We need a radio relay drone for the survey teams. Their small FPV aircraft drop out behind ridges and buildings, so I want a quadcopter that hovers up high and passes commands out and live video back. The working aircraft listens on 915 MHz and sends video on 5.8 GHz. The pilot's station transmits on 2.4 GHz and receives video on 1.2 GHz. The relay radios draw about 14 W. Crews must be able to aim the video link by hand, covering 20 degrees below the horizon and, for use parked on a roof, up to 70 degrees above it. The drone also needs its own forward view and satellite position.

It should hover for 27 minutes on one battery, at about 650 W, because that's what our field charging can put back. The chargers are 6S, 22.2 V nominal, with XT60 leads. Full thrust should be at least twice the weight, for gusts. Keep it under 5 kg ready to fly. Our landing pad takes 800 x 800 mm with everything turning. For the car it has to fit 550 x 550 x 300 mm, and be ready again without tools. It will meet dew and mist, though we don't fly in rain. A flat landing at 1.5 m/s mustn't damage it, and whatever rough landings break most often should be replaceable in the field in ten minutes with hand tools.

We'd build about 300 a year. Aim for 1,600 euros each for parts and making, radios and battery included. How it's made and who supplies it is up to you.

**Design reasoning**

**Endurance sets the mass and the rotors**

27 minutes at 650 W is 292 Wh. A 6S4P pack of 21700 cells holds 22.2 V x 16 Ah = 355 Wh in 1.8 kg, so the flight uses 82% of it. Lithium-polymer at about 160 Wh/kg would weigh 2.2 kg for the same energy.

At the 5 kg ceiling, four 330 mm (13-inch) rotors need 375 W of ideal hover power. If 42% of the battery's power becomes ideal lift power, that is about 900 W with the radios. The ceiling is therefore too generous, and I work to 4.0 kg: 268 W ideal / 0.42 + 14 W = about 650 W. The sums below use that mass; the check at the end uses the 4.4 kg that the drawn parts add up to.

Ten-inch propellers would need about 840 W and more energy than the pack holds. Fifteen-inch ones, with the same 60 mm between discs, sweep 822 mm and miss the pad. Thirteen-inch rotors on a 390 mm square sweep 390 + 330 = 720 mm.

**Getting 720 mm into the car**

A one-piece 330 mm propeller, turned diagonally, still leaves a square of more than 620 mm. Taking propellers off needs tools. So each blade folds on its own pivot, 15 mm from the rotor axis. With the blades folded along the front and rear edges, the legs set the outline at 470 x 463 mm.

A 15 N wave washer gives each hinge roughly 20 N mm of drag, against about 5 N mm from the blade's weight, so folded blades stay put. Spin pulls them straight. The hub's central block stops them at about 102 degrees either way.

Each blade pulls an estimated 420 N at 8,000 rpm. On a 5.95 mm post through a 4.5 mm root that is 16 MPa of bearing pressure. Blades are injection moulded in glass-filled nylon: 1,200 of each hand a year pays for tools, and moulding repeats the thin section. They are still weighed and paired. Hubs are milled aluminium and their caps laser-cut.

**Motors and current**

At hover each rotor lifts 9.8 N. With a figure of merit of 0.6 that takes 112 W at 4,900 rpm, or 0.22 N m; the bought 4014 motor gives 0.3 N m continuously. Full thrust of 26 N takes 483 W at 8,000 rpm, or 0.58 N m against a 0.6 N m peak, so it is for bursts only. Direct drive needs no reducer. The hub's H7 bore centres on the motor's pilot.

At 400 rpm a volt, 0.58 N m takes about 24 A a motor; with losses I allow 105 A from the pack at full thrust. The pack gives 140 A, each speed-controller channel 80 A and the main anti-spark plug 110 A. The plug has the least margin. If full thrust is no more efficient than the 42% taken for hover, it would carry about 124 A, so that current has to be measured. The flight controller therefore caps it at 110 A, which at that efficiency leaves 26 x (110/124)^⅔ = 24 N a rotor.

**Arms that bend on landing**

A single X-shaped plate would have fewer joints, but one bent arm would scrap it. I use four separate arms between a main plate and a clamp plate, each on two M4 bolts 30 mm apart. Two loose keys locate the roots. The arms are 20 x 8 mm. At full thrust one bends about 0.7 mm; at 6 mm thick it would bend 1.7 mm.

At 1.5 m/s the landing energy is ½ x 4.0 x 1.5² = 4.5 J. The arms act as springs of about 19.5 N/mm each. With the drone's weight added they sink 11.2 mm and take 219 N apiece. At the outer bolt hole, 220 mm from the foot, that is 219 x 220 / 165 mm³ = 292 MPa. 6061-T6 yields at about 276 MPa, so the arms are 7075-T6 at about 500 MPa.

Carbon sheet in the same sections would save roughly 0.4 kg. So far the cost aim decides for routed, anodised aluminium, with 6061-T6 for plates. The price is endurance: each extra 100 g costs about 24 W.

**Legs and battery underneath**

The pack hangs below on a plate and rubber pad. Two straps let it slide for balance and leave the top clear for antennas. The strap buckles sit 39 mm above the ground and the lowest XT60 about 23 mm, so a 12 mm sink reaches neither.

Legs are meant as the cheap part to break: printed PETG, socketed over the arm tips, one screw each. Filament printing makes the tapered leg and socket together without a mould.

**Four radio bands on one deck**

The relay is built on its own tray above the frame. For 915 MHz a half-wave dipole would be 164 mm wide and radiate backwards too. A Moxon on FR4 is 106 mm wide and faces forward. Its flange lies in a pocket under two screws, and its neck on two arms of the transmitter housing, so it can't roll.

For 5.8 GHz I use a 15-turn helix. By the usual formula its beam is about 28 degrees wide. Under the body, its 70 mm holder wouldn't fit in the 39 mm below the strap buckles, so it sits on a bridge to the right. A thumb screw clamps it anywhere from 10 degrees down to 90 up. Coil and former weigh 39 g, centred 89 mm ahead of the pivot: 0.034 N m at rest, against a clamp estimated at 1 N m. At 10 degrees down the tip clears the front right propeller by 17 mm; at 15 degrees almost nothing is left.

The 2.4 GHz and 1.2 GHz antennas and the satellite receiver sit on the tail. The 5 W control transmitter lies in thermal paste on the tray, and the 7 W video transmitter has a milled heat sink with a 30 mm fan.

Bridge, holders, housing, cover and tail mount are powder-printed PA12. They have pockets and angled sockets, and a mould for each at 300 a year would work against the cost aim.

**Wiring**

Three phase wires run under each arm through a slot and two ties. Heavy leads are tied to the main plate before they leave it. Two XT60 sockets on the pack serve charging and a second pack; a third is an outlet from the speed controller. On each board no two sockets are alike, so a loom can't enter the wrong one. The flight controller and relay power board are to be varnished against dew, which isn't in the model yet.

**Assembly and service**

The main plate comes first, with its nuts, standoffs and capacitor, then arms, keys, clamp plate and battery plate. Legs and motors follow. Phase and power leads are soldered while the speed controller lies open. Then come the flight controller, camera, tail and top plate. The relay is built on its tray, lowered on and held by four screws. Its looms go in before the board cover. Helix, battery and propellers come last.

**Check against the brief**

- Hover, 27 minutes at about 650 W: missed on paper. The drawn parts add up to about 4.4 kg. That takes about 750 W, and 27 minutes would use 95% of the pack. At 31% overall efficiency even 4.0 kg would draw about 880 W, and 292 Wh would last 20 minutes. Arms and plates must change to carbon sheet: 4.4 - 0.4 = 4.0 kg, or about 650 W if a rotor test confirms the 42%. Their price and landing strength, the arm bolts' nuts, which can't be pressed into carbon, and the control transmitter's cooling have to be worked out anew.
- Thrust at least twice weight: 4 x 26 N / 43 N = 2.4 by calculation, or 2.2 at the current cap, on a fresh pack. Twice the weight takes about 7,300 rpm, or 18 V before losses, and a nearly empty pack gives no more than that. There it is missed; a motor with more rpm a volt has to be worked out, then tested.
- Under 5 kg: estimated at 4.4 kg, to be weighed.
- 800 mm pad: met, 720 x 720 mm.
- Car space: met, 470 x 463 x 267 mm with blades folded and helix level.
- Ready without tools: met; the blades swing out by hand.
- Video aim: the travel covers 70 degrees up. Downwards it stops at 10 degrees, so aiming at 20 is missed; only the beam's half-power edge reaches about 24. Whether that edge is enough is a question for you, still open; if not, the bridge must be taller or the helix shorter.
- Radio bands: all four have an antenna. Both the Moxon and the helix need trimming on an analyser.
- Forward view and position: a camera and a satellite receiver are fitted. The drone's own picture and the relayed one share a single video transmitter, so switching between them is to be tested.
- 6S charging through XT60: met, with a 22.2 V 6S pack and two XT60 sockets.
- Landing at 1.5 m/s: not shown. At 4.4 kg the aluminium arms see about 310 of 500 MPa, but the bolt hole's edge can see twice that. This notch and the bolted joint have to be calculated before a drop test.
- Field repair in ten minutes: to be timed for legs and blades. Straight down, an arm yields before a leg breaks, at about 500 x 165 / 220 = 375 N. A bent arm is a bench job, because its motor wires pass through it and are soldered; for arms the need is missed until those wires get plugs.
- Dew and mist: not shown. The speed controller and the bare radio boards need a coating too, before a dew test.
- 1,600 euros: not costed; parts and making must be priced before release. Aluminium sheet and mould-free nylon parts serve it; carbon sheet works against it.

Two more weak spots: the Moxon's board lies only about 20 mm above the front discs, and on a roof the video transmitter gets no rotor airflow. On its stem alone, a knock could tip or twist the board into the blades. So two arms of the nylon transmitter housing run out under its neck, and two screws clamp it to them, level. By estimate, a 10 N push on a front corner then sinks it less than 10 mm.

Still air takes about 10 W/m²K from the video transmitter's 46 cm² heat sink, so 7 W would warm it by about 150 K. The fan raises that to an estimated 40 W/m²K, which makes it 38 K, to be tested in still air.

The carbon parts aren't yet in the model that follows, and they hold up release.

design.py (build123d, millimetres) builds the pieces and their assembly, and ends with product, the parts list, where each made piece names the folder of its shop programs. Its other words: bodies: what moves as one, the first standing still; joins: how the copies of a body hold; joints: a tree, each at 0 in the pose drawn; stops: copies that meet at the end of a range; cables: drawn only; order: each copy with the way it comes from, and how far; show: about six seconds of the product at work; yearly: how many are made in a year; spec: the ratings, loads, sizes and flows of such a product; drives: what moves each axis; balances: it walks, flies, swims or balances; tolerances: datums, sizes and fits that matter, by piece. Part 1 of 3:

FILE: design.py
"""FPV relay quadcopter with 13-inch folding propellers. The nose is at +y."""

import math

from build123d import *


BASE = (Align.CENTER, Align.CENTER, Align.MIN)
HUNG = (Align.CENTER, Align.CENTER, Align.MAX)

# Holes for screws
M2_CLEAR, M3_CLEAR, M4_CLEAR = 2.4, 3.4, 4.5
M3, M3_CORE = 3, 2.5
PILOT_22, PILOT_29 = 1.7, 2.3  # for thread-forming screws of 2.2 and 2.9 mm
PRESS_NUT_HOLE, PRESS_NUT_D, PRESS_NUT_H, PRESS_NUT_SHANK = 5.4, 7.9, 2, 0.9  # M4 self-clinching nut

SPAN = 390  # between neighbouring rotor axes
CORNERS = {"front left": (-1, 1), "front right": (1, 1), "rear right": (1, -1), "rear left": (-1, -1)}
ARM_ANGLE = 41  # from the x axis
ARM_W, ARM_T = 20, 8
OUTER_BOLT, INNER_BOLT = -181, -211  # along the arm, from the rotor axis
MOTOR_PAD_D, SHAFT_OPENING = 36, 10
GUARD_BASE, GUARD_REACH, GUARD_HOLE_AT, GUARD_HOLE_D = 38, 32, 22, 4.5  # pointed ears beside the motor
TONGUE_W, TONGUE_END = 15, 41
LEAD_SLOT_AT, LEAD_SLOT = -31, (18, 10)
ARM_TIES = (-58, -122)
KEY_W, KEY_PLAY = 12, 0.05
PLATE_T, THIN_T, PLATE_R = 3, 2, 5
WAIST = (84, 100)
EAR_W, EAR_END, EAR_L = 29, -172, 60
BODY_W, NOSE_Y = 50, 93
MAIN_TAIL = [(31, -60), (17, -124)]  # half width, y
TOP_TAIL = [(25, -72), (17, -120), (7, -168)]
STANDOFF_D, STANDOFF_L = 6, 30
NOSE_POSTS, FRONT_POSTS, REAR_POSTS, TAIL_POSTS = ([(-x, y), (x, y)] for x, y in ((18, 86), (18, 36), (18, -66), (11, -116)))
POSTS = NOSE_POSTS + FRONT_POSTS + REAR_POSTS + TAIL_POSTS
MAIN_WINDOWS = [(0, 0, 20, 20), (0, 78, 11, 18), (0, -72, 20, 12), (0, -110, 10, 12)]  # x, y, width, length
TOP_WINDOWS = [(0, -4, 32, 56), (0, 55, 32, 20), (0, -105, 16, 10)]
CLAMP_WINDOW, CLAMP_WEB_Y = (46, 56), 68
WINDOW_R = 4

# Legs
LEG_H = 125
LEG_FROM, LEG_TO = 24, 44  # along the arm
FOOT = 10
SOCKET_WALL, SOCKET_PLAY = 2, 0.2
LEG_SCREW_AT = (LEG_FROM + TONGUE_END) / 2

# Levels
ARM_Z = LEG_H
MAIN_Z = ARM_Z + ARM_T
CLAMP_Z = ARM_Z - PLATE_T
BAY_Z = MAIN_Z + PLATE_T
TOP_Z = BAY_Z + STANDOFF_L
ROOF_Z = TOP_Z + PLATE_T
TRAY_GAP, HANGER_GAP, BOARD_GAP = 10, 5, 3  # spacers
TRAY_Z = ROOF_Z + TRAY_GAP
DECK_Z = TRAY_Z + PLATE_T
HANGER_Z = CLAMP_Z - HANGER_GAP - THIN_T

# Battery: 6S4P of 21700 cells under the body
PACK, PACK_R, PACK_Y, PACK_SKIN = (88, 148, 67), 11, -10, 0.8  # height
CELL_D, CELL_L, CELL_PITCH = 21, 70, 21.4
HANGER = (84, 132)
PAD, PAD_T = (58, 128), 5
STRAP_W, STRAP_T, STRAP_X, STRAP_YS = 20, 1.5, 34, (-36, 36)
STRAP_SLOT = (4, 26)
HANGER_WINDOWS = [(0, y, 40, 26) for y in (-38, 0, 38)]
PACK_Z = HANGER_Z - PAD_T - PACK[2]
PACK_BACK, PACK_MOUTH_X, PACK_MOUTH_H, BALANCE_X = PACK_Y - PACK[1] / 2, 28, 6, -15  # its leads leave low at the back, out of the propellers' reach

# Motor: a bought, balanced 4014 outrunner
MOTOR_D, MOTOR_H = 46, 28
FLANGE_D, FLANGE_T = 40, 4
MOTOR_SCREWS = [(12.5 * math.cos(a), 12.5 * math.sin(a)) for a in map(math.radians, (45, 135, 225, 315))]  # 4 x M3 on a 25 mm circle
BASE_VENT_AT, BASE_VENT_D, LEAD_NOTCH_AT, LEAD_NOTCH_W = 14.2, 8, -15.2, 10
STATOR_D, STATOR_BORE, STACK_Z, STACK_H, TUBE_STEP_D = 40, 16, 7.5, 14, 18
YOKE_D, TEETH, TOOTH_W, SHOE_T, SLOT_MOUTH, END_TURN = 21, 12, 3.2, 1.2, 2, 2.4
STACK_TOP = STACK_Z + STACK_H
AIR_GAP, POLES, MAGNET_W = 0.3, 14, 6  # N42SH magnets
RING_BORE, RING_Z, RING_H, SPIGOT_BORE = 43, 6.5, 17, 41
RING_TOP = RING_Z + RING_H
COVER_UNDER, COVER_TOP, COVER_EDGE = 24.8, 26.5, 1.2
SEAT_D, COVER_HUB_Z, COLLAR_D = 20, 22.3, 8
VENTS, VENT_AT, VENT_W, VENT_ARC = 6, 16.5, 5, 28
SHAFT_D, SHAFT_PLAY, CLIP_Z, CLIP_T = 6, 0.04, 1.5, 0.8
PILOT_D, PILOT_L = 3.98, 4
PROP_SCREWS = [(0, -6), (0, 6)]  # propeller seat: 4 mm pilot and 2 x M3 at 12 mm
LEAD_IN = 0.3

# Folding propeller, 13 x 8 inches, with blades weighed and paired to 0.02 g
PROP_D, PIVOT = 330, 15
TOP_RPM, FULL_THRUST = 8000, 26  # newtons a rotor
HUB_W, CAP_W, HUB_T, CAP_T = 24, 28, 3, 1.9
ROOT_D, ROOT_T, POST_D, ROOT_BORE = 13, 4.5, 5.95, 6.15
SLIP_D, SLIP_T, SHIM_BORE, SHIM_T = 12, 0.5, 6, 0.5  # a PTFE washer over each blade and a steel shim under it
WAVE_D, WAVE_BORE, WAVE_T, WAVE_H = 12.6, 10, 0.2, 0.8  # a wave washer, 1.18 high when free, presses the shim with 15 N
WAVE_SEAT_D, WAVE_SEAT_H = 9.7, 0.5  # centres the wave washer
HUB_H = HUB_T + WAVE_H + SHIM_T + ROOT_T + SLIP_T
BLOCK, BLOCK_R, HUB_BORE, HEAD_BORE, CAP_EYE = (14, 20.4), 4, 4, 6.2, 2
BLADE_Z = MOTOR_H + HUB_H - SLIP_T - ROOT_T / 2
BLADE_L = PROP_D / 2 - PIVOT
BLADE = [  # from the pivot: leading edge, trailing edge, thickness, land at the edges, pitch angle, rise of the winglet
    (10, ROOT_D / 2, -ROOT_D / 2, ROOT_T, ROOT_T, 0, 0),
    (12, 6.7, -7.2, 4.4, 4.0, 0, 0),
    (16, 7.6, -11.5, 4.0, 2.4, 4, 0),
    (21, 8.6, -15.8, 3.6, 1.2, 14, 0),
    (28, 9.3, -17, 3.2, 0.8, 23, 0),
    (40, 9.8, -16.6, 2.9, 0.8, 25, 0),
    (60, 9.6, -15, 2.5, 0.8, 23, 0),
    (80, 9, -13, 2.2, 0.8, 19.5, 0),
    (100, 8.2, -10.5, 1.9, 0.8, 16.5, 0),
    (120, 7.2, -8, 1.7, 0.8, 14.5, 0),
    (140, 6.2, -5.6, 1.5, 0.8, 12.5, 0),
    (145, 5.8, -5, 1.5, 0.8, 12, 0.7),
    (BLADE_L, 4.2, -3.6, 1.5, 0.9, 12, 3.5)]
BLADE_STATIONS = [*range(10, 30, 2), 30, 33, 37, 42, 48, 55, 63, 72, 82, 92, 102, 111, 119, 126, 132, 137, 140, 143, 145, 147, 148.5, BLADE_L]
BLOCK_CORNER = (PIVOT - BLOCK[0] / 2 + BLOCK_R, BLOCK[1] / 2 - BLOCK_R)
FOLD = round(180 - math.degrees(math.atan2(BLOCK_CORNER[1], BLOCK_CORNER[0]) + math.asin((BLOCK_R + ROOT_D / 2) / math.hypot(*BLOCK_CORNER))), 1)  # the neck meets the hub's block
HUB_ANGLES = {"front left": 158, "front right": 11, "rear right": -9, "rear left": 127}
FOLDS = {"front left": (-17, -17), "front right": (48, 44), "rear right": (-40, -22), "rear left": (94, 87)}
ANTICLOCKWISE, CLOCKWISE = ("front left", "rear right"), ("front right", "rear left")

# Flight electronics
BOARD_T = 1.6
STACK_PITCH, STACK_HOLE = 30.5, 4  # the standard flight stack
STACK_SCREWS = [(sx * STACK_PITCH / 2, sy * STACK_PITCH / 2) for sx, sy in CORNERS.values()]
NUT_H, GROMMET_D, GROMMET_LIP = 2.4, 6, 2.5
GROMMET_H = BOARD_T + 2 * GROMMET_LIP
GROMMET_ZS = (BAY_Z + NUT_H, BAY_Z + NUT_H + GROMMET_H + BOARD_GAP)
ESC_Z, FC_Z = (z + GROMMET_LIP for z in GROMMET_ZS)
ESC, FC = (52, 56), (46, 46)
FC_SOCKETS = {  # x, y of the mouth, and the way that it faces
    "speed controller": (-4, FC[1] / 2, 90), "camera": (6.5, FC[1] / 2, 90), "satellite": (-5, -FC[1] / 2, -90), "receiver": (5.5, -FC[1] / 2, -90),
    "relay": (FC[0] / 2, 0, 0), "usb": (-FC[0] / 2, 0, 180)}
PHASE_PAD_X, PHASE_PAD_YS, BUS_PAD, BUS_PAD_X, BUS_PAD_Y = 23.5, (3, 8, 13), (20, 6), 12, -24.5
CAPACITOR_D, CAPACITOR_L, CAPACITOR_Y = 16, 28, -53
CAMERA_W, CAMERA_L, CAMERA_Y, LENS_D, LENS_L = 19, 17, 78, 14, 12  # micro camera seat, M2 at the sides; the screws also set its tilt, which is drawn level and fixed
CHEEK_L, CHEEK_TAB, TAB_H, RELIEF_D = 24, 10, 2.8, 2.4
CHEEK_H, CHEEK_PLAY, CROSS_SLOT_L = STANDOFF_L + 0.08, 0.1, 4.4  # the plates nip the cheeks' shoulders
CHEEK_X = CAMERA_W / 2 + THIN_T / 2
RECEIVER, RECEIVER_Y = (12, 19, 4), -91
TIE_W, TIE_T = 2.5, 1
MAIN_LEAD_D, LEAD_D = 6.3, 4.5  # 8 and 12 AWG silicone wire
SIDE_RELIEF, SIDE_LEADS = (37.5, -36.5), {-1: LEAD_D, 1: MAIN_LEAD_D}  # a tie through two holes holds two leads side by side
RELIEF_HOLES = [(side * SIDE_RELIEF[0], SIDE_RELIEF[1] + sy * (d + TIE_T / 2)) for side, d in SIDE_LEADS.items() for sy in (-1, 1)]

# Tail
SLEEVE_D, SLEEVE_PLAY, SPINE_W, SPINE_H = 10, 0.5, 8, 8
TAIL_SCREWS = [(0, -136), (0, -160)]
GPS, GPS_Y, GPS_SEAT, GPS_SUNK, PATCH = (18, 18, 4), -184, 22, 5, (15, 15, 4)
GPS_LEAD_X = -6.6
DIPOLE_AT, DIPOLE_L, DIPOLE_D, BARREL_D, BARREL_L = (0, -133, 140), 135, 2.5, 6, 16
STALK_D, SOCKET_D, SOCKET_L, SOCKET_FLOOR, GLUE_GAP = 4, 8.5, 11, 2, 0.15
TEE_FROM, TEE_TO, TEE_BAR = (14, -131, 150), (49, -166, 125), (5, 22)
OMNI_FROM, OMNI_TO, OMNI_HEAD = (11, -151, 153), (27, -145, 199), (23, 13)
FILTER_D, FILTER_L, FILTER_Y, FILTER_TIES = 14, 30, -77, (-72, -84)
FILTER_END, CABLE_JACK_L = FILTER_L / 2 + 5, 11

# Relay deck
TRAY_W, TRAY_TAIL_Y, TRAY_FORK, TRAY_WING = 54, -72, (20, -40), (78, 7, 29)
TRAY_WINDOWS = [(-13, 17, 16, 16), (0, -18, 24, 22)]
TRAY_SCREWS = NOSE_POSTS + REAR_POSTS
WALL = 1.6
HOUSING = [(-32, 29), (26, 29), (26, 79), (10, 79), (10, 107), (-32, 107)]
HOUSING_H, HOUSING_R, PILLAR_D, PILLAR_RISE, WELL_D = 22, 3, 7, 2, 7.5
SMA_D, SMA_HOLE, SMA_AF, SMA_JACK_L, SMA_GRIP, SMA_PLUG_L = 6.35, 6.7, 8, 9.5, 4, 8  # SMA, 1/4-36
SMA_FLANGE_T, SMA_FLANGE_HOLE, SMA_BEAD_D, SMA_PIN_D = 1.65, 2.6, 4.1, 1.27
SMA_BAR, SMA_BAR_PITCH, SMA_SQUARE, SMA_SQUARE_PITCH = (5.7, 16), 12.2, 12.7, 8.64  # the standard two-hole and four-hole flanges
PORT_Y, PORT_H, PORT_WALL, PORT_SEAT = 103.5, 11, 5, (6.2, 16.5)  # the Moxon's flange lies in a pocket and is screwed there, so it can't roll
PORT_SCREWS = [(0, side * SMA_BAR_PITCH / 2) for side in (-1, 1)]
PORT_TAIL, HELIX_TAIL = 11, 25
TX, TX_Y, TX_FIN_H = (30, 42, 7), 54, 3  # its flat base lies in thermal paste on the tray, which spreads its heat
TX_SCREWS = [(sx * 11, TX_Y + sy * 17) for sx, sy in CORNERS.values()]
SINK, SINK_Y, SINK_T, SINK_H, SINK_R = 50, 53.5, 3, 11, 3
SINK_HOLES = [(sx * 20, sy * 20) for sx, sy in CORNERS.values()]
SINK_SCREWS = [(x, SINK_Y + y) for x, y in SINK_HOLES]
SINK_NOSE, SINK_SLOT, SINK_SLOT_Y = (16, 6), (11, 4.4), -14
FIN_T, FIN_FOCUS, FIN_START, FINS = 2.4, -22, 20, {0: 50, 20: 30, 40: 35, 60: 26}  # angle from the nose: reach
FAN, FAN_HUB_D, FAN_POST_D = (30, 7), 16, 5  # it stands on tapped posts between the fins
FAN_SCREWS = [(sx * 12, sy * 12) for sx, sy in CORNERS.values()]
VTX, VTX_SHIELD_H = 48, 3
VTX_Z = DECK_Z + HOUSING_H + PILLAR_RISE
SINK_Z = VTX_Z + BOARD_T + VTX_SHIELD_H
SIDE_BOX, SIDE_BOX_Y = (14, 24, 16), 88
POWER, POWER_Y = (44, 50), -22
POWER_HOLES = [(sx * 18, sy * 21) for sx, sy in CORNERS.values()]
POWER_SCREWS = [(x, POWER_Y + y) for x, y in POWER_HOLES]
POWER_GAP, LID_POST_L = 7, 10  # its plugs pass over the units on the tray
POWER_Z = DECK_Z + POWER_GAP
POWER_SOCKETS = {  # x, y of the mouth, and the way that it faces
    "supply": (-POWER[0] / 2, 10, 180), "video receiver": (-POWER[0] / 2, 1.5, 180), "control receiver": (-POWER[0] / 2, -8.8, 180), "camera": (POWER[0] / 2, 0, 0),
    "control transmitter": (-8.5, POWER[1] / 2, 90), "video transmitter": (0.9, POWER[1] / 2, 90), "amplifier": (9.3, POWER[1] / 2, 90)}
LID, LID_MOUTH, LID_GAP = (50, 56, POWER_GAP + BOARD_T + LID_POST_L + WALL), (29, 16), 0.5
LID_HOLES = POWER_HOLES[1::2]  # it comes off from above, and leaves the plugs free
AMPLIFIER, AMPLIFIER_AT = (22, 12, 8), (13, 22)
BAND_FILTER, BAND_FILTER_AT = (7, 42, 6), (-31, -46)
XT30, XT30_AT = (10.2, 20, 5.2), (-20, 4)

# Bridge and video receiver
BRIDGE_Y, BRIDGE_W, BRIDGE_H, BAR_T, BRIDGE_BOW = 18, 14, 66, 7, 5
BRIDGE_LEFT, BRIDGE_RIGHT, BRIDGE_POST_T, BRIDGE_FOOT_X = -65, 44, 8, 32
BRIDGE_SCREWS = [(sx * BRIDGE_FOOT_X, BRIDGE_Y + dy) for sx in (-1, 1) for dy in (-3.5, 3.5)]
CRADLE, CRADLE_AT, CRADLE_TAB_T = (38, 27, 15), (-56, 44), 3
CRADLE_SCREWS = [(-59, 16), (-59, 25)]
VRX, VRX_SHIFT, KNOB, KNOB_AT = (25, 19, 12), 2.5, (9, 3), (-6, -3)
BRIDGE_TOP = DECK_Z + BRIDGE_H

# Helix antenna for 5.8 GHz; its z runs along the beam from the reflector's face
TILT_Z, TILT_RANGE, TILT_AHEAD = 232, (-10, 90), 14  # at its lowest the tip stays 17 mm over the blades
HELIX_X = 84
HELIX_R, HELIX_PITCH, HELIX_TURNS, WIRE_D, WIRE_HOLE = 7.75, 13.5, 15, 2, 3.2  # with its former, a turn is one wavelength
FEED_ANGLE, FEED_LAP, FEED_H = 40, 20, 4.5
HELIX_LEAD = math.degrees(math.atan(HELIX_PITCH / (2 * math.pi * HELIX_R)))
WIRE_Z = FEED_H - HELIX_PITCH * FEED_LAP / 360
STRIP, STRIP_OUT, STRIP_HOLE, PIN_TOP = 6, 1.25, 1.6, 3.2  # a brass plate between pin and wire matches the helix to 50 ohm
FORMER_L, RIB_T, RIB_REACH, TOE = 207, 3, 10.5, (34, 5)
WEB_T, WEB_REACH = 2.5, 6.1
HOLE_AHEAD = 0.4  # the coil is screwed on through wide holes, and is glued where it comes to rest in them
CONE, CONE_WALL = [(31, 0), (26, 21), (12.5, 41)], 1.8  # radius, height
REFLECTOR_D, REFLECTOR_T = 62, 0.61
HOLDER_D, HOLDER_BACK, HOLDER_RIM, HOLDER_EYE = 70, 4, 2, 47
HELIX_SCREWS = [(27.5 * math.cos(a), 27.5 * math.sin(a)) for a in map(math.radians, (45, 135, 225, 315))]
FEED_AT = (HELIX_R * math.cos(math.radians(FEED_ANGLE)), HELIX_R * math.sin(math.radians(FEED_ANGLE)))
TILT_BOSS_D, TILT_EAR_T, FRICTION_T, WASHER_T = 22, 5, 0.8, 0.8
TILT_NUT, NUT_PLAY, NUT_SUNK = (7, 3.2), 0.2, 2  # an M4 nut lies in the ear's far face, so the thumb screw draws it in
FRICTION_D, LUG_BORE, LUG_ARC, LUG_DEPTH, LUG_PLAY = 12, 13.2, 45, 3, 0.3  # two lugs on the holder end its tilt
EAR_X = BRIDGE_RIGHT + FRICTION_T - HELIX_X

# Moxon antenna for 915 MHz; two arms of the transmitter housing hold its neck level, clear of the blades
MOXON, MOXON_R, MOXON_WINDOW, MOXON_RIB = (106, 43), 7, (36, 22), 14
NECK_W, NECK_L, NECK_BLEND, STEM_SLOT_L = 20, 18, 9, 14
NOTCH_R, NOTCH_PITCH = 2, 16
STEM_D, STEM_STRAIGHT, STEM_FREE = 3.6, 13.5, 30
NECK_Y, NECK_H = PORT_Y + STEM_STRAIGHT + STEM_FREE, PORT_H - BOARD_T / 2  # the neck's end, and its underside over the tray
NECK_SCREWS, NECK_ARM_W, NECK_ARM_END = [(-6.8, 7), (6.8, 7)], 5.6, 13  # from the neck's end

# Plugs at the ends of the leads: where the leads enter, and a point straight ahead
XT60, XT60_NOSE, XT60_PINS, XT60_SLEEVE = (16, 8.2, 11), 7, 7.2, 6
PLUGS = {"left": ((-72, -46, 133), (-84, -54, 124)), "rear left": ((-35.5, -181, 32), (-35.5, -199, 26)), "rear right": ((38, -159, 38), (34, -175, 33))}
PLUG_ROLLS = {"left": 180, "rear left": 0, "rear right": 180}
QS8, QS8_NOSE, QS8_PINS, QS8_AT = (26.5, 13.5, 24), 10, 13, ((65, -49, 117), (65, -55, 69))  # the pack's main plug hangs beside it
BALANCE_PLUG, BALANCE_AT = (20, 8, 5), (-15.5, -163, 48)


def heading(corner):
    sx, sy = CORNERS[corner]
    return math.degrees(math.atan2(sy * math.sin(math.radians(ARM_ANGLE)), sx * math.cos(math.radians(ARM_ANGLE))))


def arm_place(corner, z=0):
    """On the rotor axis, x outward along the arm."""
    sx, sy = CORNERS[corner]
    return Location((sx * SPAN / 2, sy * SPAN / 2, z), (0, 0, heading(corner)))


def point(place, x=0, y=0, z=0):
    return tuple(round(v, 3) for v in (place * Pos(x, y, z)).position)


def aim(start, end):
    """At start, z toward end, x level."""
    way = Vector(end) - Vector(start)
    level = Vector(0, 0, 1).cross(way)
    return Plane(start, level if level.length > 1e-6 else (0, 1, 0), way).location


def mirrored(half):
    return half + [(-x, y) for x, y in reversed(half)]


OUTER_BOLTS, INNER_BOLTS = ([point(arm_place(c), along)[:2] for c in CORNERS] for along in (OUTER_BOLT, INNER_BOLT))


# Airframe


def windows(listed):
    for x, y, w, l in listed:
        with Locations((x, y)):
            RectangleRounded(w, l, WINDOW_R, mode=Mode.SUBTRACT)


def holes(places, d):
    with Locations(*places):
        Circle(d / 2, mode=Mode.SUBTRACT)


def cheek_slots():
    """Cross cuts at their ends free the corners of the tabs."""
    w, l = THIN_T + CHEEK_PLAY, CHEEK_TAB + CHEEK_PLAY
    with Locations((-CHEEK_X, CAMERA_Y), (CHEEK_X, CAMERA_Y)):
        Rectangle(w, l, mode=Mode.SUBTRACT)
        with GridLocations(1, l - w, 1, 2):
            SlotOverall(CROSS_SLOT_L, w, mode=Mode.SUBTRACT)


def tie_holes(bundle, ys):
    return [(side * (bundle + TIE_T) / 2, y) for y in ys for side in (-1, 1)]


def waist_and_ears():
    Rectangle(*WAIST)
    with Locations(*[arm_place(c) * Pos(EAR_END - EAR_L / 2, 0) for c in CORNERS]):
        Rectangle(EAR_L, EAR_W)


def make_arm():
    with BuildPart() as arm:
        with BuildSketch() as plan:
            Rectangle(-INNER_BOLT, ARM_W, align=(Align.MAX, Align.CENTER))
            Rectangle(TONGUE_END, TONGUE_W, align=(Align.MIN, Align.CENTER))
            Circle(MOTOR_PAD_D / 2)
            Polygon((GUARD_BASE / 2 - 2, 0), (0, GUARD_REACH), (2 - GUARD_BASE / 2, 0), (0, -GUARD_REACH))
            fillet([v for v in plan.vertices() if abs(v.Y) > GUARD_REACH - 1], 3)
            fillet([v for v in plan.vertices() if TONGUE_W / 2 - 0.1 < abs(v.Y) < MOTOR_PAD_D / 2 and 1 < abs(v.X) < MOTOR_PAD_D / 2], 4)
            fillet(plan.vertices().group_by(Axis.X)[-1], 2)
            with Locations((INNER_BOLT, 0)):
                Circle(ARM_W / 2)  # the root lies in the key
            with Locations((LEAD_SLOT_AT, 0)):
                RectangleRounded(*LEAD_SLOT, 3, mode=Mode.SUBTRACT)
            holes([(0, 0)], SHAFT_OPENING)
            holes([*MOTOR_SCREWS, (LEG_SCREW_AT, 0)], M3_CLEAR)
            holes([(0, -GUARD_HOLE_AT), (0, GUARD_HOLE_AT)], GUARD_HOLE_D)
            holes([(OUTER_BOLT, 0), (INNER_BOLT, 0)], M4_CLEAR)
        extrude(amount=ARM_T)
    return arm.part


def make_arm_key():
    reach = abs(INNER_BOLTS[0][0])
    with BuildPart() as key:
        with BuildSketch() as plan:
            Rectangle(2 * reach, KEY_W)
            holes([(-reach, 0), (reach, 0)], ARM_W + 2 * KEY_PLAY)
            fillet(plan.vertices().filter_by(lambda v: abs(v.Y) > 1), 1)
        extrude(amount=ARM_T)
    return key.part


def make_main_plate():
    with BuildPart() as plate:
        with BuildSketch() as plan:
            waist_and_ears()
            Rectangle(BODY_W, NOSE_Y, align=(Align.CENTER, Align.MIN))
            Polygon(*mirrored([(MAIN_TAIL[0][0], 0), *MAIN_TAIL])[::-1], align=None)
            fillet(plan.vertices(), PLATE_R)
            windows(MAIN_WINDOWS)
            cheek_slots()
            holes(POSTS + STACK_SCREWS + RELIEF_HOLES + tie_holes(CAPACITOR_D, [CAPACITOR_Y + 8]), M3_CLEAR)
            holes(OUTER_BOLTS + INNER_BOLTS, PRESS_NUT_HOLE)
        extrude(amount=PLATE_T)
    return plate.part


def make_clamp_plate():
    with BuildPart() as plate:
        with BuildSketch() as plan:
            waist_and_ears()
            Rectangle(WAIST[0] - 20, 2 * CLAMP_WEB_Y)
            fillet(plan.vertices(), PLATE_R)
            windows([(0, 0, *CLAMP_WINDOW)])
            holes(OUTER_BOLTS + INNER_BOLTS, M4_CLEAR)
        extrude(amount=PLATE_T)
    return plate.part


def make_top_plate():
    with BuildPart() as plate:
        with BuildSketch() as plan:
            Polygon(*mirrored([(BODY_W / 2, NOSE_Y), *TOP_TAIL])[::-1], align=None)
            fillet(plan.vertices(), PLATE_R)
            windows(TOP_WINDOWS)
            cheek_slots()
            holes(POSTS + TAIL_SCREWS + tie_holes(FILTER_D, FILTER_TIES), M3_CLEAR)
        extrude(amount=PLATE_T)
    return plate.part


def make_battery_plate():
    with BuildPart() as plate:
        with BuildSketch():
            RectangleRounded(*HANGER, PLATE_R)
            windows(HANGER_WINDOWS)
            with Locations(*[(side * STRAP_X, y) for side in (-1, 1) for y in STRAP_YS]):
                SlotOverall(STRAP_SLOT[1], STRAP_SLOT[0], rotation=90, mode=Mode.SUBTRACT)
            holes(INNER_BOLTS, M4_CLEAR)
        extrude(amount=THIN_T)
    return plate.part


def make_battery_pad():
    with BuildPart() as pad:
        with BuildSketch():
            RectangleRounded(*PAD, PLATE_R)
            windows(HANGER_WINDOWS)
        extrude(amount=PAD_T)
    return pad.part


def make_camera_cheek():
    with BuildPart() as cheek:
        with BuildSketch() as plan:
            RectangleRounded(CHEEK_L, CHEEK_H, 2)
            Rectangle(CHEEK_TAB, STANDOFF_L + 2 * TAB_H)
            with GridLocations(CHEEK_TAB + RELIEF_D, CHEEK_H, 2, 2):
                Circle(RELIEF_D / 2, mode=Mode.SUBTRACT)  # lets the shoulders seat
            holes([(0, 0)], M2_CLEAR)
        extrude(amount=THIN_T)
    return cheek.part


def make_leg():
    middle, length = (LEG_FROM + LEG_TO) / 2, LEG_TO - LEG_FROM
    head = ARM_T + 2 * SOCKET_WALL
    with BuildPart() as leg:
        with BuildSketch(Plane.XY):
            with Locations((LEG_TO - FOOT / 2, 0)):
                Rectangle(FOOT, FOOT)
        with BuildSketch(Plane.XY.offset(LEG_H - SOCKET_WALL)):
            with Locations((middle, 0)):
                Rectangle(length, ARM_W)
        loft(ruled=True)
        with Locations((middle, 0, LEG_H - SOCKET_WALL)):
            Box(length, ARM_W, head, align=BASE)
        chamfer(leg.faces().sort_by(Axis.Z)[0].edges(), 1.5)
        with Locations((TONGUE_END + SOCKET_PLAY, 0, LEG_H)):
            Box(length, TONGUE_W + 2 * SOCKET_PLAY, ARM_T + SOCKET_PLAY, align=(Align.MAX, Align.CENTER, Align.MIN), mode=Mode.SUBTRACT)
        with Locations((LEG_SCREW_AT, 0, LEG_H)):
            Cylinder(M3_CLEAR / 2, head, align=BASE, mode=Mode.SUBTRACT)
            Cylinder(PILOT_29 / 2, 11, align=HUNG, mode=Mode.SUBTRACT)
    return leg.part


# Propeller


def oval(width):
    """Round ends about both pivots, joined by tangent arcs."""
    end, half = ROOT_D / 2, width / 2
    side = (PIVOT ** 2 + half ** 2 - end ** 2) / (2 * (half - end))
    x, y = PIVOT * side / (side - end), end * (side - half) / (side - end)
    with BuildSketch() as plan:
        with BuildLine():
            ThreePointArc((x, y), (0, half), (-x, y))
            ThreePointArc((-x, y), (-PIVOT - end, 0), (-x, -y))
            ThreePointArc((-x, -y), (0, -half), (x, -y))
            ThreePointArc((x, -y), (PIVOT + end, 0), (x, y))
        make_face()
    return plan.sketch


PIVOTS = [(PIVOT, 0), (-PIVOT, 0)]


def make_propeller_hub():
    with BuildPart() as hub:
        extrude(oval(HUB_W), HUB_T)
        with BuildSketch():
            RectangleRounded(*BLOCK, BLOCK_R)  # stops the blades
            with Locations(*PIVOTS):
                Circle(POST_D / 2)
        extrude(amount=HUB_H)
        with Locations(*PIVOTS):
            Cylinder(WAVE_SEAT_D / 2, HUB_T + WAVE_SEAT_H, align=BASE)
        with Locations((0, 0, HUB_H)):
            Hole(HUB_BORE / 2)
            with Locations(*PIVOTS):
                Hole(M3 / 2)
            with Locations(*PROP_SCREWS):
                CounterBoreHole(M3_CLEAR / 2, HEAD_BORE / 2, HUB_H - HUB_T)
    return hub.part


def make_hub_cap():
    with BuildPart() as cap:
        extrude(oval(CAP_W), CAP_T)
        with BuildSketch():
            Circle(CAP_EYE / 2)
            with Locations(*PROP_SCREWS):
                Circle(HEAD_BORE / 2)
            with Locations(*PIVOTS):
                Circle(M3_CLEAR / 2)
        extrude(amount=CAP_T, mode=Mode.SUBTRACT)
    return cap.part


def blade_row(s):
    """The blade's sizes at s from the pivot, on curves through the table that never overshoot it."""
    rates = [[(v - u) / (b[0] - a[0]) for u, v in zip(a, b)] for a, b in zip(BLADE, BLADE[1:])]
    slopes = [rates[0], *([2 * p * q / (p + q) if p * q > 0 else 0 for p, q in zip(a, b)] for a, b in zip(rates, rates[1:])), rates[-1]]
    k = max(i for i, row in enumerate(BLADE[:-1]) if row[0] <= s)
    h = BLADE[k + 1][0] - BLADE[k][0]
    t = (s - BLADE[k][0]) / h
    return [(1 + 2 * t) * (1 - t) ** 2 * a + t * (1 - t) ** 2 * h * p + t * t * (3 - 2 * t) * b + t * t * (t - 1) * h * q
            for a, b, p, q in zip(BLADE[k], BLADE[k + 1], slopes[k], slopes[k + 1])]


def aerofoil(s):
    """A nearly flat-bottomed section, thickest a third behind its leading edge."""
    _, lead, trail, thick, land, pitch, rise = blade_row(s)
    shares = (0, 0.04, 0.15, 0.33, 0.55, 0.8, 1)

    def skin(side, part):
        places = [(lead + (trail - lead) * f, 2.6 * math.sqrt(f) * (1 - f)) for f in shares]
        return [Vector(s, y, rise + y * math.tan(math.radians(pitch)) + side * (land / 2 + part * (thick - land) * full)) for y, full in places]

    upper, lower = skin(1, 0.85), skin(-1, 0.15)
    return Face(Wire([Edge.make_spline(upper, parameters=shares), Edge.make_line(upper[-1], lower[-1]),
                      Edge.make_spline(lower, parameters=shares), Edge.make_line(lower[0], upper[0])]))


def make_anticlockwise_blade():
    with BuildPart() as blade:
        loft([aerofoil(s) for s in BLADE_STATIONS])
        with BuildSketch():
            Circle(ROOT_D / 2)
            Rectangle(BLADE_STATIONS[0], ROOT_D, align=(Align.MIN, Align.CENTER))
            Circle(ROOT_BORE / 2, mode=Mode.SUBTRACT)
        extrude(amount=ROOT_T / 2, both=True)
    return blade.part


def make_clockwise_blade():
    other = make_anticlockwise_blade()
    with BuildPart() as blade:
        add(other)
        mirror(about=Plane.XZ, mode=Mode.REPLACE)
    return blade.part


# Tail


def make_tail_mount():
    """Its origin lies under the top plate, on the centre line."""
    down = Pos(0, 0, -TOP_Z)
    post_y, height = TAIL_POSTS[0][1], STANDOFF_L - SLEEVE_PLAY
    sockets = [down * aim(TEE_FROM, TEE_TO), down * aim(OMNI_FROM, OMNI_TO)]
    barrel = down * Location(DIPOLE_AT, (0, 90, 0))
    with BuildPart() as mount:
        with BuildSketch():
            with Locations(*TAIL_POSTS):
                Circle(SLEEVE_D / 2)
            with Locations((0, post_y - 3)):
                Rectangle(2 * TAIL_POSTS[1][0], 3)
        extrude(amount=-height)
        with Locations((0, post_y - 3, -SPINE_H)):
            Box(2 * TAIL_POSTS[1][0] - SLEEVE_D, 4, 11, align=HUNG, mode=Mode.SUBTRACT)  # cables pass the web
        with Locations((0, (post_y - 3 + DIPOLE_AT[1]) / 2, -height)):
            Box(SPINE_W, post_y - 3 - DIPOLE_AT[1], 7, align=BASE)
        with BuildSketch():
            with Locations((0, (post_y - 3 + GPS_Y) / 2)):
                Rectangle(SPINE_W, post_y - 3 - GPS_Y)
            with Locations((0, GPS_Y)):
                RectangleRounded(GPS_SEAT, GPS_SEAT, 3)
        extrude(amount=-SPINE_H)
        with Locations(barrel):
            Cylinder(BARREL_D / 2 + 2, BARREL_L)
        with Locations(*sockets):
            Cylinder(SOCKET_D / 2, SOCKET_L, align=BASE)
        with BuildSketch(Plane.XZ.offset(3 - TEE_FROM[1])):
            Polygon((0, -SPINE_H), (TEE_FROM[0] + 2, TEE_FROM[2] - TOP_Z - 5), (TEE_FROM[0] + 5, TEE_FROM[2] - TOP_Z - 1), (SPINE_W / 2, -2), align=None)  # ribs to the sockets
        extrude(amount=2, both=True)
        with Locations((0, OMNI_FROM[1] + 1, 2.5 - SPINE_H)):
            Box(OMNI_FROM[0] + 2, 5, 4, align=(Align.MIN, Align.CENTER, Align.CENTER))
        with Locations(*sockets):
            Cylinder(1.4, SOCKET_L, mode=Mode.SUBTRACT)  # for the antenna's lead
            with Locations((0, 0, SOCKET_FLOOR)):
                Cylinder(STALK_D / 2 + GLUE_GAP, SOCKET_L + 4, align=BASE, mode=Mode.SUBTRACT)
        with Locations(barrel):
            Cylinder(BARREL_D / 2 + GLUE_GAP, BARREL_L, mode=Mode.SUBTRACT)
        with Locations(*TAIL_POSTS):
            Cylinder(STANDOFF_D / 2 + SLEEVE_PLAY / 2, height, align=HUNG, mode=Mode.SUBTRACT)
        with Locations(*TAIL_SCREWS):
            Cylinder(PILOT_29 / 2, SPINE_H, align=HUNG, mode=Mode.SUBTRACT)
        with Locations((0, GPS_Y)):
            Box(GPS[0] + 0.4, GPS[1] + 0.4, GPS_SUNK, align=HUNG, mode=Mode.SUBTRACT)
        with Locations((GPS_LEAD_X, GPS_Y + GPS_SEAT / 2)):
            Box(5.2, 6, GPS_SUNK, align=HUNG, mode=Mode.SUBTRACT)  # for the receiver's lead
    return mount.part


# Relay deck


def make_relay_tray():
    wing, wing_from, wing_to = TRAY_WING[0] / 2, *TRAY_WING[1:]
    half, fork, ledge = TRAY_W / 2, TRAY_FORK[0] / 2, BAND_FILTER_AT[0] - BAND_FILTER[0] / 2
    left, step, nose = HOUSING[0][0], HOUSING[3][0], HOUSING[4][1]
    with BuildPart() as tray:
        with BuildSketch() as plan:
            Polygon((fork, TRAY_FORK[1]), (fork, TRAY_TAIL_Y), (half, TRAY_TAIL_Y), (half, wing_from), (wing, wing_from), (wing, wing_to), (half, wing_to),
                    (half, NOSE_Y), (step, NOSE_Y), (step, nose), (left, nose), (left, wing_to), (-wing, wing_to), (-wing, wing_from - 12), (ledge, wing_from - 22),
                    (ledge, TRAY_TAIL_Y), (-fork, TRAY_TAIL_Y), (-fork, TRAY_FORK[1]), align=None)
            fillet(plan.vertices(), HOUSING_R)
            windows(TRAY_WINDOWS)
            holes(TRAY_SCREWS + POWER_SCREWS + TX_SCREWS + SINK_SCREWS + BRIDGE_SCREWS, M3_CLEAR)
        extrude(amount=PLATE_T)
    return tray.part


def make_transmitter_housing():
    step, nose = HOUSING[4]
    well = NOSE_POSTS[0]
    with BuildPart() as housing:
        with BuildSketch() as plan:
            Polygon(*HOUSING, align=None)
            fillet(plan.vertices(), HOUSING_R)
        extrude(amount=HOUSING_H)
        with BuildSketch():
            add(plan.sketch)
            offset(amount=-WALL)
            with Locations((step, PORT_Y - PORT_WALL)):
                Rectangle(2 * step, nose - PORT_Y + PORT_WALL, align=(Align.MAX, Align.MIN), mode=Mode.SUBTRACT)
            holes([well], WELL_D + 2 * WALL)
        extrude(amount=HOUSING_H - WALL, mode=Mode.SUBTRACT)
        with Locations(*SINK_SCREWS):
            Cylinder(PILLAR_D / 2, HOUSING_H + PILLAR_RISE, align=BASE)
            Cylinder(PILOT_29 / 2, HOUSING_H + PILLAR_RISE, align=BASE, mode=Mode.SUBTRACT)
        with Locations(well):
            Cylinder(WELL_D / 2, HOUSING_H, align=BASE, mode=Mode.SUBTRACT)  # reaches the tray's screw
        with Locations(Location((0, PORT_Y, PORT_H), (-90, 0, 0))):
            Box(*PORT_SEAT, nose - PORT_Y, align=BASE, mode=Mode.SUBTRACT)
            Cylinder(SMA_HOLE / 2, PORT_WALL, align=HUNG, mode=Mode.SUBTRACT)
            with Locations(*PORT_SCREWS):
                Cylinder(PILOT_22 / 2, PORT_WALL, align=HUNG, mode=Mode.SUBTRACT)
        with Locations(*[(x, nose - HOUSING_R, 0) for x, _ in NECK_SCREWS]):
            Box(NECK_ARM_W, NECK_Y + NECK_ARM_END - nose + HOUSING_R, NECK_H, align=(Align.CENTER, Align.MIN, Align.MIN))  # arms under the Moxon's neck
        with Locations(*[(x, NECK_Y + y, NECK_H) for x, y in NECK_SCREWS]):
            Cylinder(PILOT_22 / 2, 6, align=HUNG, mode=Mode.SUBTRACT)
        with Locations((-4, well[1] + 2, HOUSING_H)):
            Box(15, 5, 2 * WALL, mode=Mode.SUBTRACT)  # air outlet
        with Locations((-4, HOUSING[0][1], 0)):
            Box(16, 3 * WALL, 12, align=BASE, mode=Mode.SUBTRACT)  # cable mouth
        with Locations(*[(x, SINK_Y, HOUSING_H / 2) for x in (HOUSING[0][0], HOUSING[1][0])]), GridLocations(1, 6, 1, 4):
            Box(3 * WALL, 3, 12, mode=Mode.SUBTRACT)  # air inlets
    return housing.part


def make_heat_sink():
    with BuildPart() as sink:
        with BuildSketch() as plan:
            RectangleRounded(SINK, SINK, SINK_R)
            Polygon((-SINK_NOSE[0] / 2, SINK / 2), (SINK_NOSE[0] / 2, SINK / 2), (0, SINK / 2 + SINK_NOSE[1]), align=None)
            fillet(plan.vertices().group_by(Axis.Y)[-1], SINK_R)
            fillet(plan.vertices().filter_by(lambda v: abs(abs(v.X) - SINK_NOSE[0] / 2) < 0.1), 2 * SINK_R)
            with Locations((0, SINK_SLOT_Y)):
                SlotOverall(*SINK_SLOT, mode=Mode.SUBTRACT)
            holes(SINK_HOLES, M3_CLEAR)
        extrude(amount=SINK_T)
        with BuildSketch():
            for angle, reach in FINS.items():
                for way in {angle, -angle}:
                    with Locations(Location((0, FIN_FOCUS), 90 + way) * Pos((FIN_START + reach) / 2, 0)):
                        SlotOverall(reach - FIN_START, FIN_T)
            with Locations(*FAN_SCREWS):
                Circle(FAN_POST_D / 2)
            holes(FAN_SCREWS, M3)
        extrude(amount=SINK_H)
    return sink.part


def make_board_cover():
    """It rests on the four posts over the board; its origin lies on the tray."""
    with BuildPart() as cover:
        with BuildSketch(Plane.XY.offset(LID_GAP)):
            RectangleRounded(*LID[:2], HOUSING_R + 1)
        extrude(amount=LID[2] - LID_GAP)
        chamfer(cover.edges().group_by(Axis.Z)[-1], 1)
        with BuildSketch():
            RectangleRounded(LID[0] - 2 * WALL, LID[1] - 2 * WALL, HOUSING_R + 1 - WALL)
        extrude(amount=LID[2] - WALL, mode=Mode.SUBTRACT)
        with Locations(*LID_HOLES):
            Cylinder(M3_CLEAR / 2, LID[2], align=BASE, mode=Mode.SUBTRACT)
        Box(LID_MOUTH[0], LID[1], LID_MOUTH[1], align=(Align.CENTER, Align.MIN, Align.MIN), mode=Mode.SUBTRACT)  # plugs and cooling air pass at the front
        Box(LID[0] + 2, *LID_MOUTH, align=BASE, mode=Mode.SUBTRACT)  # and at both sides
    return cover.part


def sectors(bore, outside, middle, arc):
    """Two opposite pieces of a ring."""
    with BuildSketch() as plan:
        with BuildLine():
            inner, outer = (CenterArc((0, 0), d / 2, middle - arc / 2, arc) for d in (bore, outside))
            Line(inner @ 0, outer @ 0)
            Line(inner @ 1, outer @ 1)
        add(make_face().rotate(Axis.Z, 180))
    return plan.sketch


def make_bridge():
    """Its origin lies on the tray, on the centre line between its feet."""
    t, foot, under = BRIDGE_POST_T, BRIDGE_FOOT_X, BRIDGE_H - BAR_T
    pivot, inner = TILT_Z - DECK_Z, BRIDGE_RIGHT - BRIDGE_POST_T
    knee, ankle = pivot - TILT_BOSS_D / 2, 11
    shoulder = BRIDGE_LEFT + 3
    with BuildPart() as bridge:
        with BuildSketch(Plane.XZ):
            Polygon((foot - t / 2, 0), (foot + t / 2, 0), (foot + t / 2, ankle), (BRIDGE_RIGHT, knee), (BRIDGE_RIGHT, BRIDGE_H), (inner, BRIDGE_H), (inner, knee), (foot - t / 2, ankle), align=None)
            Polygon((-foot - t / 2, 0), (t / 2 - foot, 0), (t / 2 - foot, ankle), (shoulder + t, under), (shoulder, under), (-foot - t / 2, ankle), align=None)
        extrude(amount=BRIDGE_W / 2, both=True)
        with BuildSketch(Plane.XY.offset(under)):
            with BuildLine():
                ends, middle = (shoulder + t, inner), (shoulder + t + inner) / 2
                front, rear = (ThreePointArc((ends[0], y), (middle, y - BRIDGE_BOW), (ends[1], y)) for y in (BRIDGE_W / 2, -BRIDGE_W / 2))
                Line(front @ 0, rear @ 0)
                Line(front @ 1, rear @ 1)
            make_face()
            with Locations((BRIDGE_LEFT, -BRIDGE_W / 2)):
                Rectangle(shoulder + t - BRIDGE_LEFT, CRADLE_AT[1] - CRADLE[1] / 2 - BRIDGE_Y + BRIDGE_W / 2, align=(Align.MIN, Align.MIN))  # pad for the cradle
        extrude(amount=BAR_T)
        with BuildSketch(Plane.YZ.offset(BRIDGE_RIGHT)):
            with Locations((0, pivot)):
                Circle(TILT_BOSS_D / 2)
        extrude(amount=-t)
        with BuildSketch(Plane.YZ.offset(BRIDGE_RIGHT)):
            with Locations((0, pivot)):
                add(sectors(LUG_BORE - 2 * LUG_PLAY, TILT_BOSS_D + 2 * LUG_PLAY, 0, LUG_ARC + TILT_RANGE[1] - TILT_RANGE[0]))  # the holder's lugs run here
        extrude(amount=-LUG_DEPTH - LUG_PLAY, mode=Mode.SUBTRACT)
        with Locations(Location((BRIDGE_RIGHT, 0, pivot), (0, 90, 0))):
            Cylinder(M4_CLEAR / 2, t, align=HUNG, mode=Mode.SUBTRACT)
        with Locations(*[(x, y - BRIDGE_Y) for x, y in BRIDGE_SCREWS]):
            Cylinder(PILOT_29 / 2, 9, align=BASE, mode=Mode.SUBTRACT)
        with Locations(*[(x, y - BRIDGE_Y, BRIDGE_H) for x, y in CRADLE_SCREWS]):
            Cylinder(PILOT_29 / 2, BAR_T + 0.5, align=HUNG, mode=Mode.SUBTRACT)
    return bridge.part


def make_receiver_cradle():
    """Its origin lies in the middle of its rim."""
    screws = [(x - CRADLE_AT[0], y - CRADLE_AT[1]) for x, y in CRADLE_SCREWS]
    with BuildPart() as cradle:
        with BuildSketch() as plan:
            Rectangle(*CRADLE[:2])
            chamfer(plan.vertices(), 5)
        extrude(amount=-CRADLE[2])
        with BuildSketch():
            with Locations((screws[0][0], (screws[0][1] - 5 - CRADLE[1] / 2 + 3) / 2)):
                RectangleRounded(11, 8 - CRADLE[1] / 2 - screws[0][1], 2)
            holes(screws, M3_CLEAR)
        extrude(amount=-CRADLE_TAB_T)
        with Locations((VRX_SHIFT, 0)):
            Box(VRX[0] + 0.4, VRX[1] + 0.4, VRX[2], align=HUNG, mode=Mode.SUBTRACT)
            Box(VRX[0] - 8, VRX[1] - 6, CRADLE[2], align=HUNG, mode=Mode.SUBTRACT)  # the leads leave below
        with Locations((4.5 - CRADLE[0] / 2, 0)):
            Box(4, CRADLE[1] - 14, CRADLE[2], align=HUNG, mode=Mode.SUBTRACT)  # lightening
    return cradle.part


# Helix antenna


def make_helix_former():
    crossings = [90 + 180 * k for k in range(2 * HELIX_TURNS)]
    with BuildPart() as former:
        Box(RIB_T, 2 * RIB_REACH, FORMER_L, align=BASE)  # two spines space the turns
        Box(RIB_T, *TOE, align=BASE)  # the cone traps this toe over the reflector
        with Locations((0, 0, TOE[1])):
            Box(2 * WEB_REACH, WEB_T, FORMER_L - TOE[1], align=BASE)  # stiffens them, and stays clear of the wire
        with Locations(*[Rot(0, 0, a) * Pos(HELIX_R, 0, FEED_H + HOLE_AHEAD + HELIX_PITCH * (a - FEED_ANGLE) / 360) * Rot(HELIX_LEAD - 90, 0, 0) for a in crossings]):
            Cylinder(WIRE_HOLE / 2, 2 * RIB_T, mode=Mode.SUBTRACT)
    return former.part


def make_helix_cone():
    groove, clear = RIB_T + 2 * GLUE_GAP, HELIX_R + WIRE_D / 2 + 0.6
    with BuildPart() as cone:
        with BuildSketch(Plane.XZ):
            with BuildLine():
                outer = ThreePointArc(*CONE)
                inner = ThreePointArc(*[(r - CONE_WALL, z) for r, z in CONE])
                Line(outer @ 0, inner @ 0)
                Line(outer @ 1, inner @ 1)
            make_face()
        revolve(axis=Axis.Z)
        with BuildSketch(Plane.YZ):
            with BuildLine():
                web = ThreePointArc(*[(r - CONE_WALL / 2, z) for r, z in CONE])
                Polyline(web @ 1, (clear, CONE[-1][1]), (clear, 0), web @ 0)
            make_face()
            mirror(about=Plane.YZ)
        extrude(amount=groove / 2 + WALL, both=True)  # two webs guide the former's spines
        Box(groove, 2 * (RIB_REACH + GLUE_GAP), FORMER_L, align=BASE, mode=Mode.SUBTRACT)
        Box(groove, TOE[0] + 4 * GLUE_GAP, TOE[1] + GLUE_GAP, align=BASE, mode=Mode.SUBTRACT)
        with Locations(*HELIX_SCREWS):
            Cylinder(2.6, 7.5, align=BASE)
            Cylinder(PILOT_22 / 2, 6, align=BASE, mode=Mode.SUBTRACT)
    return cone.part


def make_helix_wire():
    with BuildPart() as wire:
        with BuildLine():
            path = Helix(HELIX_PITCH, HELIX_PITCH * HELIX_TURNS, HELIX_R)
        with BuildSketch(Plane(path @ 0, z_dir=path % 0)):
            Circle(WIRE_D / 2)
        sweep(is_frenet=True)
    return wire.part


def make_reflector():
    with BuildPart() as reflector:
        with BuildSketch():
            Circle(REFLECTOR_D / 2)
            holes([FEED_AT], SMA_BEAD_D + 0.1)
            holes(HELIX_SCREWS, M2_CLEAR + 0.2)
        extrude(amount=REFLECTOR_T)
    return reflector.part


def make_matching_strip():
    """Its origin lies on the feed pin, x outward."""
    with BuildPart() as strip:
        with BuildSketch():
            with Locations((STRIP_OUT, 0)):
                RectangleRounded(STRIP, STRIP, 0.5)
            holes([(0, 0)], STRIP_HOLE)
        extrude(amount=REFLECTOR_T)
    return strip.part


def make_helix_holder():
    back = -REFLECTOR_T - HOLDER_BACK
    with BuildPart() as holder:
        with Locations((0, 0, back)):
            Cylinder(HOLDER_D / 2, HOLDER_RIM - back, align=BASE)
        chamfer(holder.edges().sort_by(Axis.Z)[0], 1.5)
        with BuildSketch(Plane.YZ.offset(EAR_X)):
            with Locations((0, TILT_AHEAD)):
                Circle(TILT_BOSS_D / 2)
            with Locations((0, back)):
                Rectangle(TILT_BOSS_D, TILT_AHEAD - back, align=(Align.CENTER, Align.MIN))
        extrude(amount=TILT_EAR_T)
        with Locations((EAR_X, 0, back)):
            Box(2 * TILT_EAR_T, TILT_BOSS_D, HOLDER_RIM - back, align=(Align.MIN, Align.CENTER, Align.MIN))
        with BuildSketch(Plane.YZ.offset(EAR_X)):
            with Locations((0, TILT_AHEAD)):
                add(sectors(LUG_BORE, TILT_BOSS_D, 90 - sum(TILT_RANGE) / 2, LUG_ARC))
        extrude(amount=-FRICTION_T - LUG_DEPTH)
        with Locations(Location((EAR_X, 0, TILT_AHEAD), (0, 90, 0))):
            Cylinder(M4_CLEAR / 2, TILT_EAR_T, align=BASE, mode=Mode.SUBTRACT)
        with BuildSketch(Plane.YZ.offset(EAR_X + TILT_EAR_T)):
            with Locations((0, TILT_AHEAD)):
                RegularPolygon((TILT_NUT[0] + NUT_PLAY) / 2, 6, major_radius=False)
        extrude(amount=-NUT_SUNK, mode=Mode.SUBTRACT)
        with Locations((0, 0, -REFLECTOR_T)):
            Cylinder(REFLECTOR_D / 2 + 0.25, 2 * HOLDER_RIM, align=BASE, mode=Mode.SUBTRACT)
            Cylinder(HOLDER_EYE / 2, HOLDER_BACK, align=HUNG, mode=Mode.SUBTRACT)
            with Locations(*HELIX_SCREWS):
                Cylinder(M2_CLEAR / 2 + 0.1, HOLDER_BACK, align=HUNG, mode=Mode.SUBTRACT)
    return holder.part


# Circuit boards


def make_moxon_antenna():
    """Its origin is the end of its neck."""
    middle = NECK_L + MOXON[1] / 2
    with BuildPart() as board:
        with BuildSketch() as plan:
            with Locations((0, middle)):
                RectangleRounded(*MOXON, MOXON_R)
            Rectangle(NECK_W, middle, align=(Align.CENTER, Align.MIN))
            fillet(plan.vertices().filter_by(lambda v: abs(v.X) < NECK_W and abs(v.Y - NECK_L) < 0.1), NECK_BLEND)
            fillet(plan.vertices().group_by(Axis.Y)[0], 2)
            with Locations((0, middle)), GridLocations(MOXON_WINDOW[0] + MOXON_RIB, 1, 2, 1):
                RectangleRounded(*MOXON_WINDOW, MOXON_R - 1, mode=Mode.SUBTRACT)
            with Locations((0, middle)), GridLocations(MOXON[0], NOTCH_PITCH, 2, 2):
                Circle(NOTCH_R, mode=Mode.SUBTRACT)
            RectangleRounded(STEM_D + 0.1, 2 * STEM_SLOT_L + 2, 1, mode=Mode.SUBTRACT)  # the stem is soldered into this slot
            holes(NECK_SCREWS, M2_CLEAR + 0.2)
        extrude(amount=BOARD_T)
    return board.part


def plain_board(size, places, d):
    with BuildPart() as board:
        with BuildSketch():
            RectangleRounded(*size, 3)
            holes(places, d)
        extrude(amount=BOARD_T)
    return board.part


def make_flight_controller():
    return plain_board(FC, STACK_SCREWS, STACK_HOLE)


def make_relay_power_board():
    return plain_board(POWER, POWER_HOLES, 3.2)


# Bought fasteners


def turned(profile):
    """A half section of (radius, height) points, to revolve about z."""
    with BuildSketch(Plane.XZ) as section:
        with BuildLine():
            Polyline(*profile, close=True)
        make_face()
    return section.sketch


def make_button_screw(d, length):
    head, height, key = {3: (5.7, 1.65, 2), 4: (7.6, 2.2, 2.5)}[d]
    with BuildPart() as screw:
        with BuildSketch(Plane.XZ):
            with BuildLine():
                Polyline((0.24 * head, height), (0, height), (0, -length), (0.38 * d, -length), (d / 2, 0.12 * d - length), (d / 2, 0), (head / 2, 0), (head / 2, 0.15 * height))
                RadiusArc((head / 2, 0.15 * height), (0.24 * head, height), -0.6 * head)
            make_face()
        revolve(axis=Axis.Z)
        with BuildSketch(Plane.XY.offset(height)):
            RegularPolygon(key / 2, 6, major_radius=False)
        extrude(amount=-0.6 * height, mode=Mode.SUBTRACT)
    return screw.part

def make_pan_screw(d, length, pointed=True):
    head, height = {2: (4, 1.6), 2.2: (4.2, 1.8), 2.9: (5.5, 2.4)}[d]
    tip, cone = (0.1 * d, 0.8 * d) if pointed else (0.38 * d, 0.12 * d)
    with BuildPart() as screw:
        revolve(turned([(0, -length), (tip, -length), (d / 2, cone - length), (d / 2, 0), (head / 2, 0), (head / 2, 0.55 * height), (0.32 * head, height), (0, height)]), Axis.Z)
        with Locations((0, 0, height)), PolarLocations(0, 2, 0, 180):
            Box(0.5 * head, 0.12 * head, height, mode=Mode.SUBTRACT)
    return screw.part


def make_ring(bore, outside, height):
    """A washer, shim or spacer."""
    with BuildPart() as ring:
        Cylinder(outside / 2, height, align=BASE)
        Cylinder(bore / 2, height, align=BASE, mode=Mode.SUBTRACT)
    return ring.part


def make_wave_washer():
    def edge(d):
        rise = (WAVE_H - WAVE_T) / 2
        return Edge.make_spline([(d / 2 * math.cos(a), d / 2 * math.sin(a), rise + rise * math.cos(3 * a)) for a in map(math.radians, range(0, 360, 10))], periodic=True)

    with BuildPart() as washer:
        extrude(Face.make_surface_from_curves(edge(WAVE_BORE), edge(WAVE_D)), amount=WAVE_T, dir=(0, 0, 1))
    return washer.part


def make_nut(d, flats, height, collar=0):
    with BuildPart() as nut:
        with BuildSketch():
            RegularPolygon(flats / 2, 6, major_radius=False)
        extrude(amount=height)
        if collar:
            Cylinder(0.46 * flats, height + collar, align=BASE)
        Hole(d / 2)
    return nut.part


def make_press_nut():
    with BuildPart() as nut:
        Cylinder(PRESS_NUT_D / 2, PRESS_NUT_H, align=BASE)
        Cylinder(PRESS_NUT_HOLE / 2, PRESS_NUT_SHANK, align=HUNG)  # the plate flows into its undercut
        Hole(2)
    return nut.part


def make_thumb_screw():
    with BuildPart() as screw:
        with Locations((0, 0, 9.5)):
            Cylinder(8, 3.5, align=HUNG)
        chamfer(screw.edges().filter_by(GeomType.CIRCLE), 0.4)
        with Locations((0, 0, 7.75)), PolarLocations(8, 46):
            Box(0.6, 0.6, 3.5, rotation=(0, 0, 45), mode=Mode.SUBTRACT)
        Cylinder(4, 7, align=BASE)
        Cylinder(2, 16, align=HUNG)
        chamfer(screw.faces().sort_by(Axis.Z)[0].edges(), 0.4)
    return screw.part


def make_band(outline, radii, width, thickness, head_at, head):
    """A strap or cable tie along y, closed round an outline in x and z."""
    with BuildPart() as band:
        with BuildSketch(Plane.XZ):
            with BuildLine():
                FilletPolyline(*outline, radius=radii, close=True)
            inside = make_face()
            offset(amount=thickness)
            add(inside, mode=Mode.SUBTRACT)
        extrude(amount=width / 2, both=True)
        with Locations(head_at):
            Box(*head, align=HUNG)
    return band.part


def make_round_tie(d):
    """Round a cylinder that lies on a plate, and through the plate."""
    with BuildPart() as tie:
        with BuildSketch(Plane.XZ):
            for grow, mode in ((TIE_T, Mode.ADD), (0, Mode.SUBTRACT)):
                with Locations((0, d / 2)):
                    Circle(d / 2 + grow, mode=mode)
                    Rectangle(d + 2 * grow, d / 2 + PLATE_T + grow, align=(Align.CENTER, Align.MAX), mode=mode)
        extrude(amount=TIE_W / 2, both=True)
        with Locations((0, 0, -PLATE_T - TIE_T / 2)):
            Box(5, 4.7, 3.6, align=HUNG)
    return tie.part


PHASE_D = 3  # 16 AWG silicone wire


def make_arm_tie():
    w, sag = ARM_W / 2, PHASE_D + 0.3
    return make_band([(-w, ARM_T), (-w, 0), (-5.5, -sag), (5.5, -sag), (w, 0), (w, ARM_T)], 0.05, TIE_W, TIE_T, (0, 0, -sag - TIE_T / 2), (5, 4.7, 3.6))


def make_lead_tie(width, height):
    """Round leads that lie on a plate, and through the plate."""
    with BuildPart() as tie:
        with BuildSketch(Plane.XZ):
            for grow, mode in ((TIE_T, Mode.ADD), (0, Mode.SUBTRACT)):
                with Locations((0, height / 2)):
                    RectangleRounded(width + 2 * grow, height + 2 * grow, 2 + grow, mode=mode)
                    Rectangle(width + 2 * grow, height / 2 + PLATE_T + grow, align=(Align.CENTER, Align.MAX), mode=mode)
        extrude(amount=TIE_W / 2, both=True)
        with Locations((0, 0, -PLATE_T - TIE_T / 2)):
            Box(5, 4.7, 3.6, align=HUNG)
    return tie.part


def make_battery_strap():
    w, x, top = PACK[0] / 2, STRAP_X - STRAP_T / 2, PACK[2] + PAD_T + THIN_T
    with BuildPart() as strap:
        with BuildSketch(Plane.XZ):
            for grow, mode in ((STRAP_T, Mode.ADD), (0, Mode.SUBTRACT)):
                with Locations((0, PACK[2] / 2)):
                    RectangleRounded(2 * (w + grow), PACK[2] + 2 * grow, PACK_R + grow, mode=mode)
                    Rectangle(2 * (x + grow), top - PACK[2] / 2 + grow, align=(Align.CENTER, Align.MIN), mode=mode)
        extrude(amount=STRAP_W / 2, both=True)
        with Locations((0, 0, -STRAP_T / 2)):
            Box(12, STRAP_W + 5, 3.5, align=HUNG)  # buckle
    return strap.part


# The bought motor


def make_motor_base():
    bore, c = (SHAFT_D + SHAFT_PLAY) / 2, LEAD_IN
    with BuildPart() as base:
        revolve(turned([
            (SHAFT_OPENING / 2, 0), (FLANGE_D / 2 - c, 0), (FLANGE_D / 2, c), (FLANGE_D / 2, FLANGE_T - c), (FLANGE_D / 2 - c, FLANGE_T), (TUBE_STEP_D / 2, FLANGE_T),
            (TUBE_STEP_D / 2, STACK_Z), (STATOR_BORE / 2, STACK_Z), (STATOR_BORE / 2, STACK_TOP), (bore, STACK_TOP), (bore, CLIP_Z), (SHAFT_OPENING / 2, CLIP_Z)]), Axis.Z)
        with BuildSketch():
            with PolarLocations(BASE_VENT_AT, 3, -90, 270):
                Circle(BASE_VENT_D / 2)
            with Locations((LEAD_NOTCH_AT - FLANGE_D / 4, 0)):
                SlotCenterToCenter(FLANGE_D / 2, LEAD_NOTCH_W)  # the phase wires leave here
            with Locations(*MOTOR_SCREWS):
                Circle(M3 / 2)
        extrude(amount=FLANGE_T, mode=Mode.SUBTRACT)
    return base.part
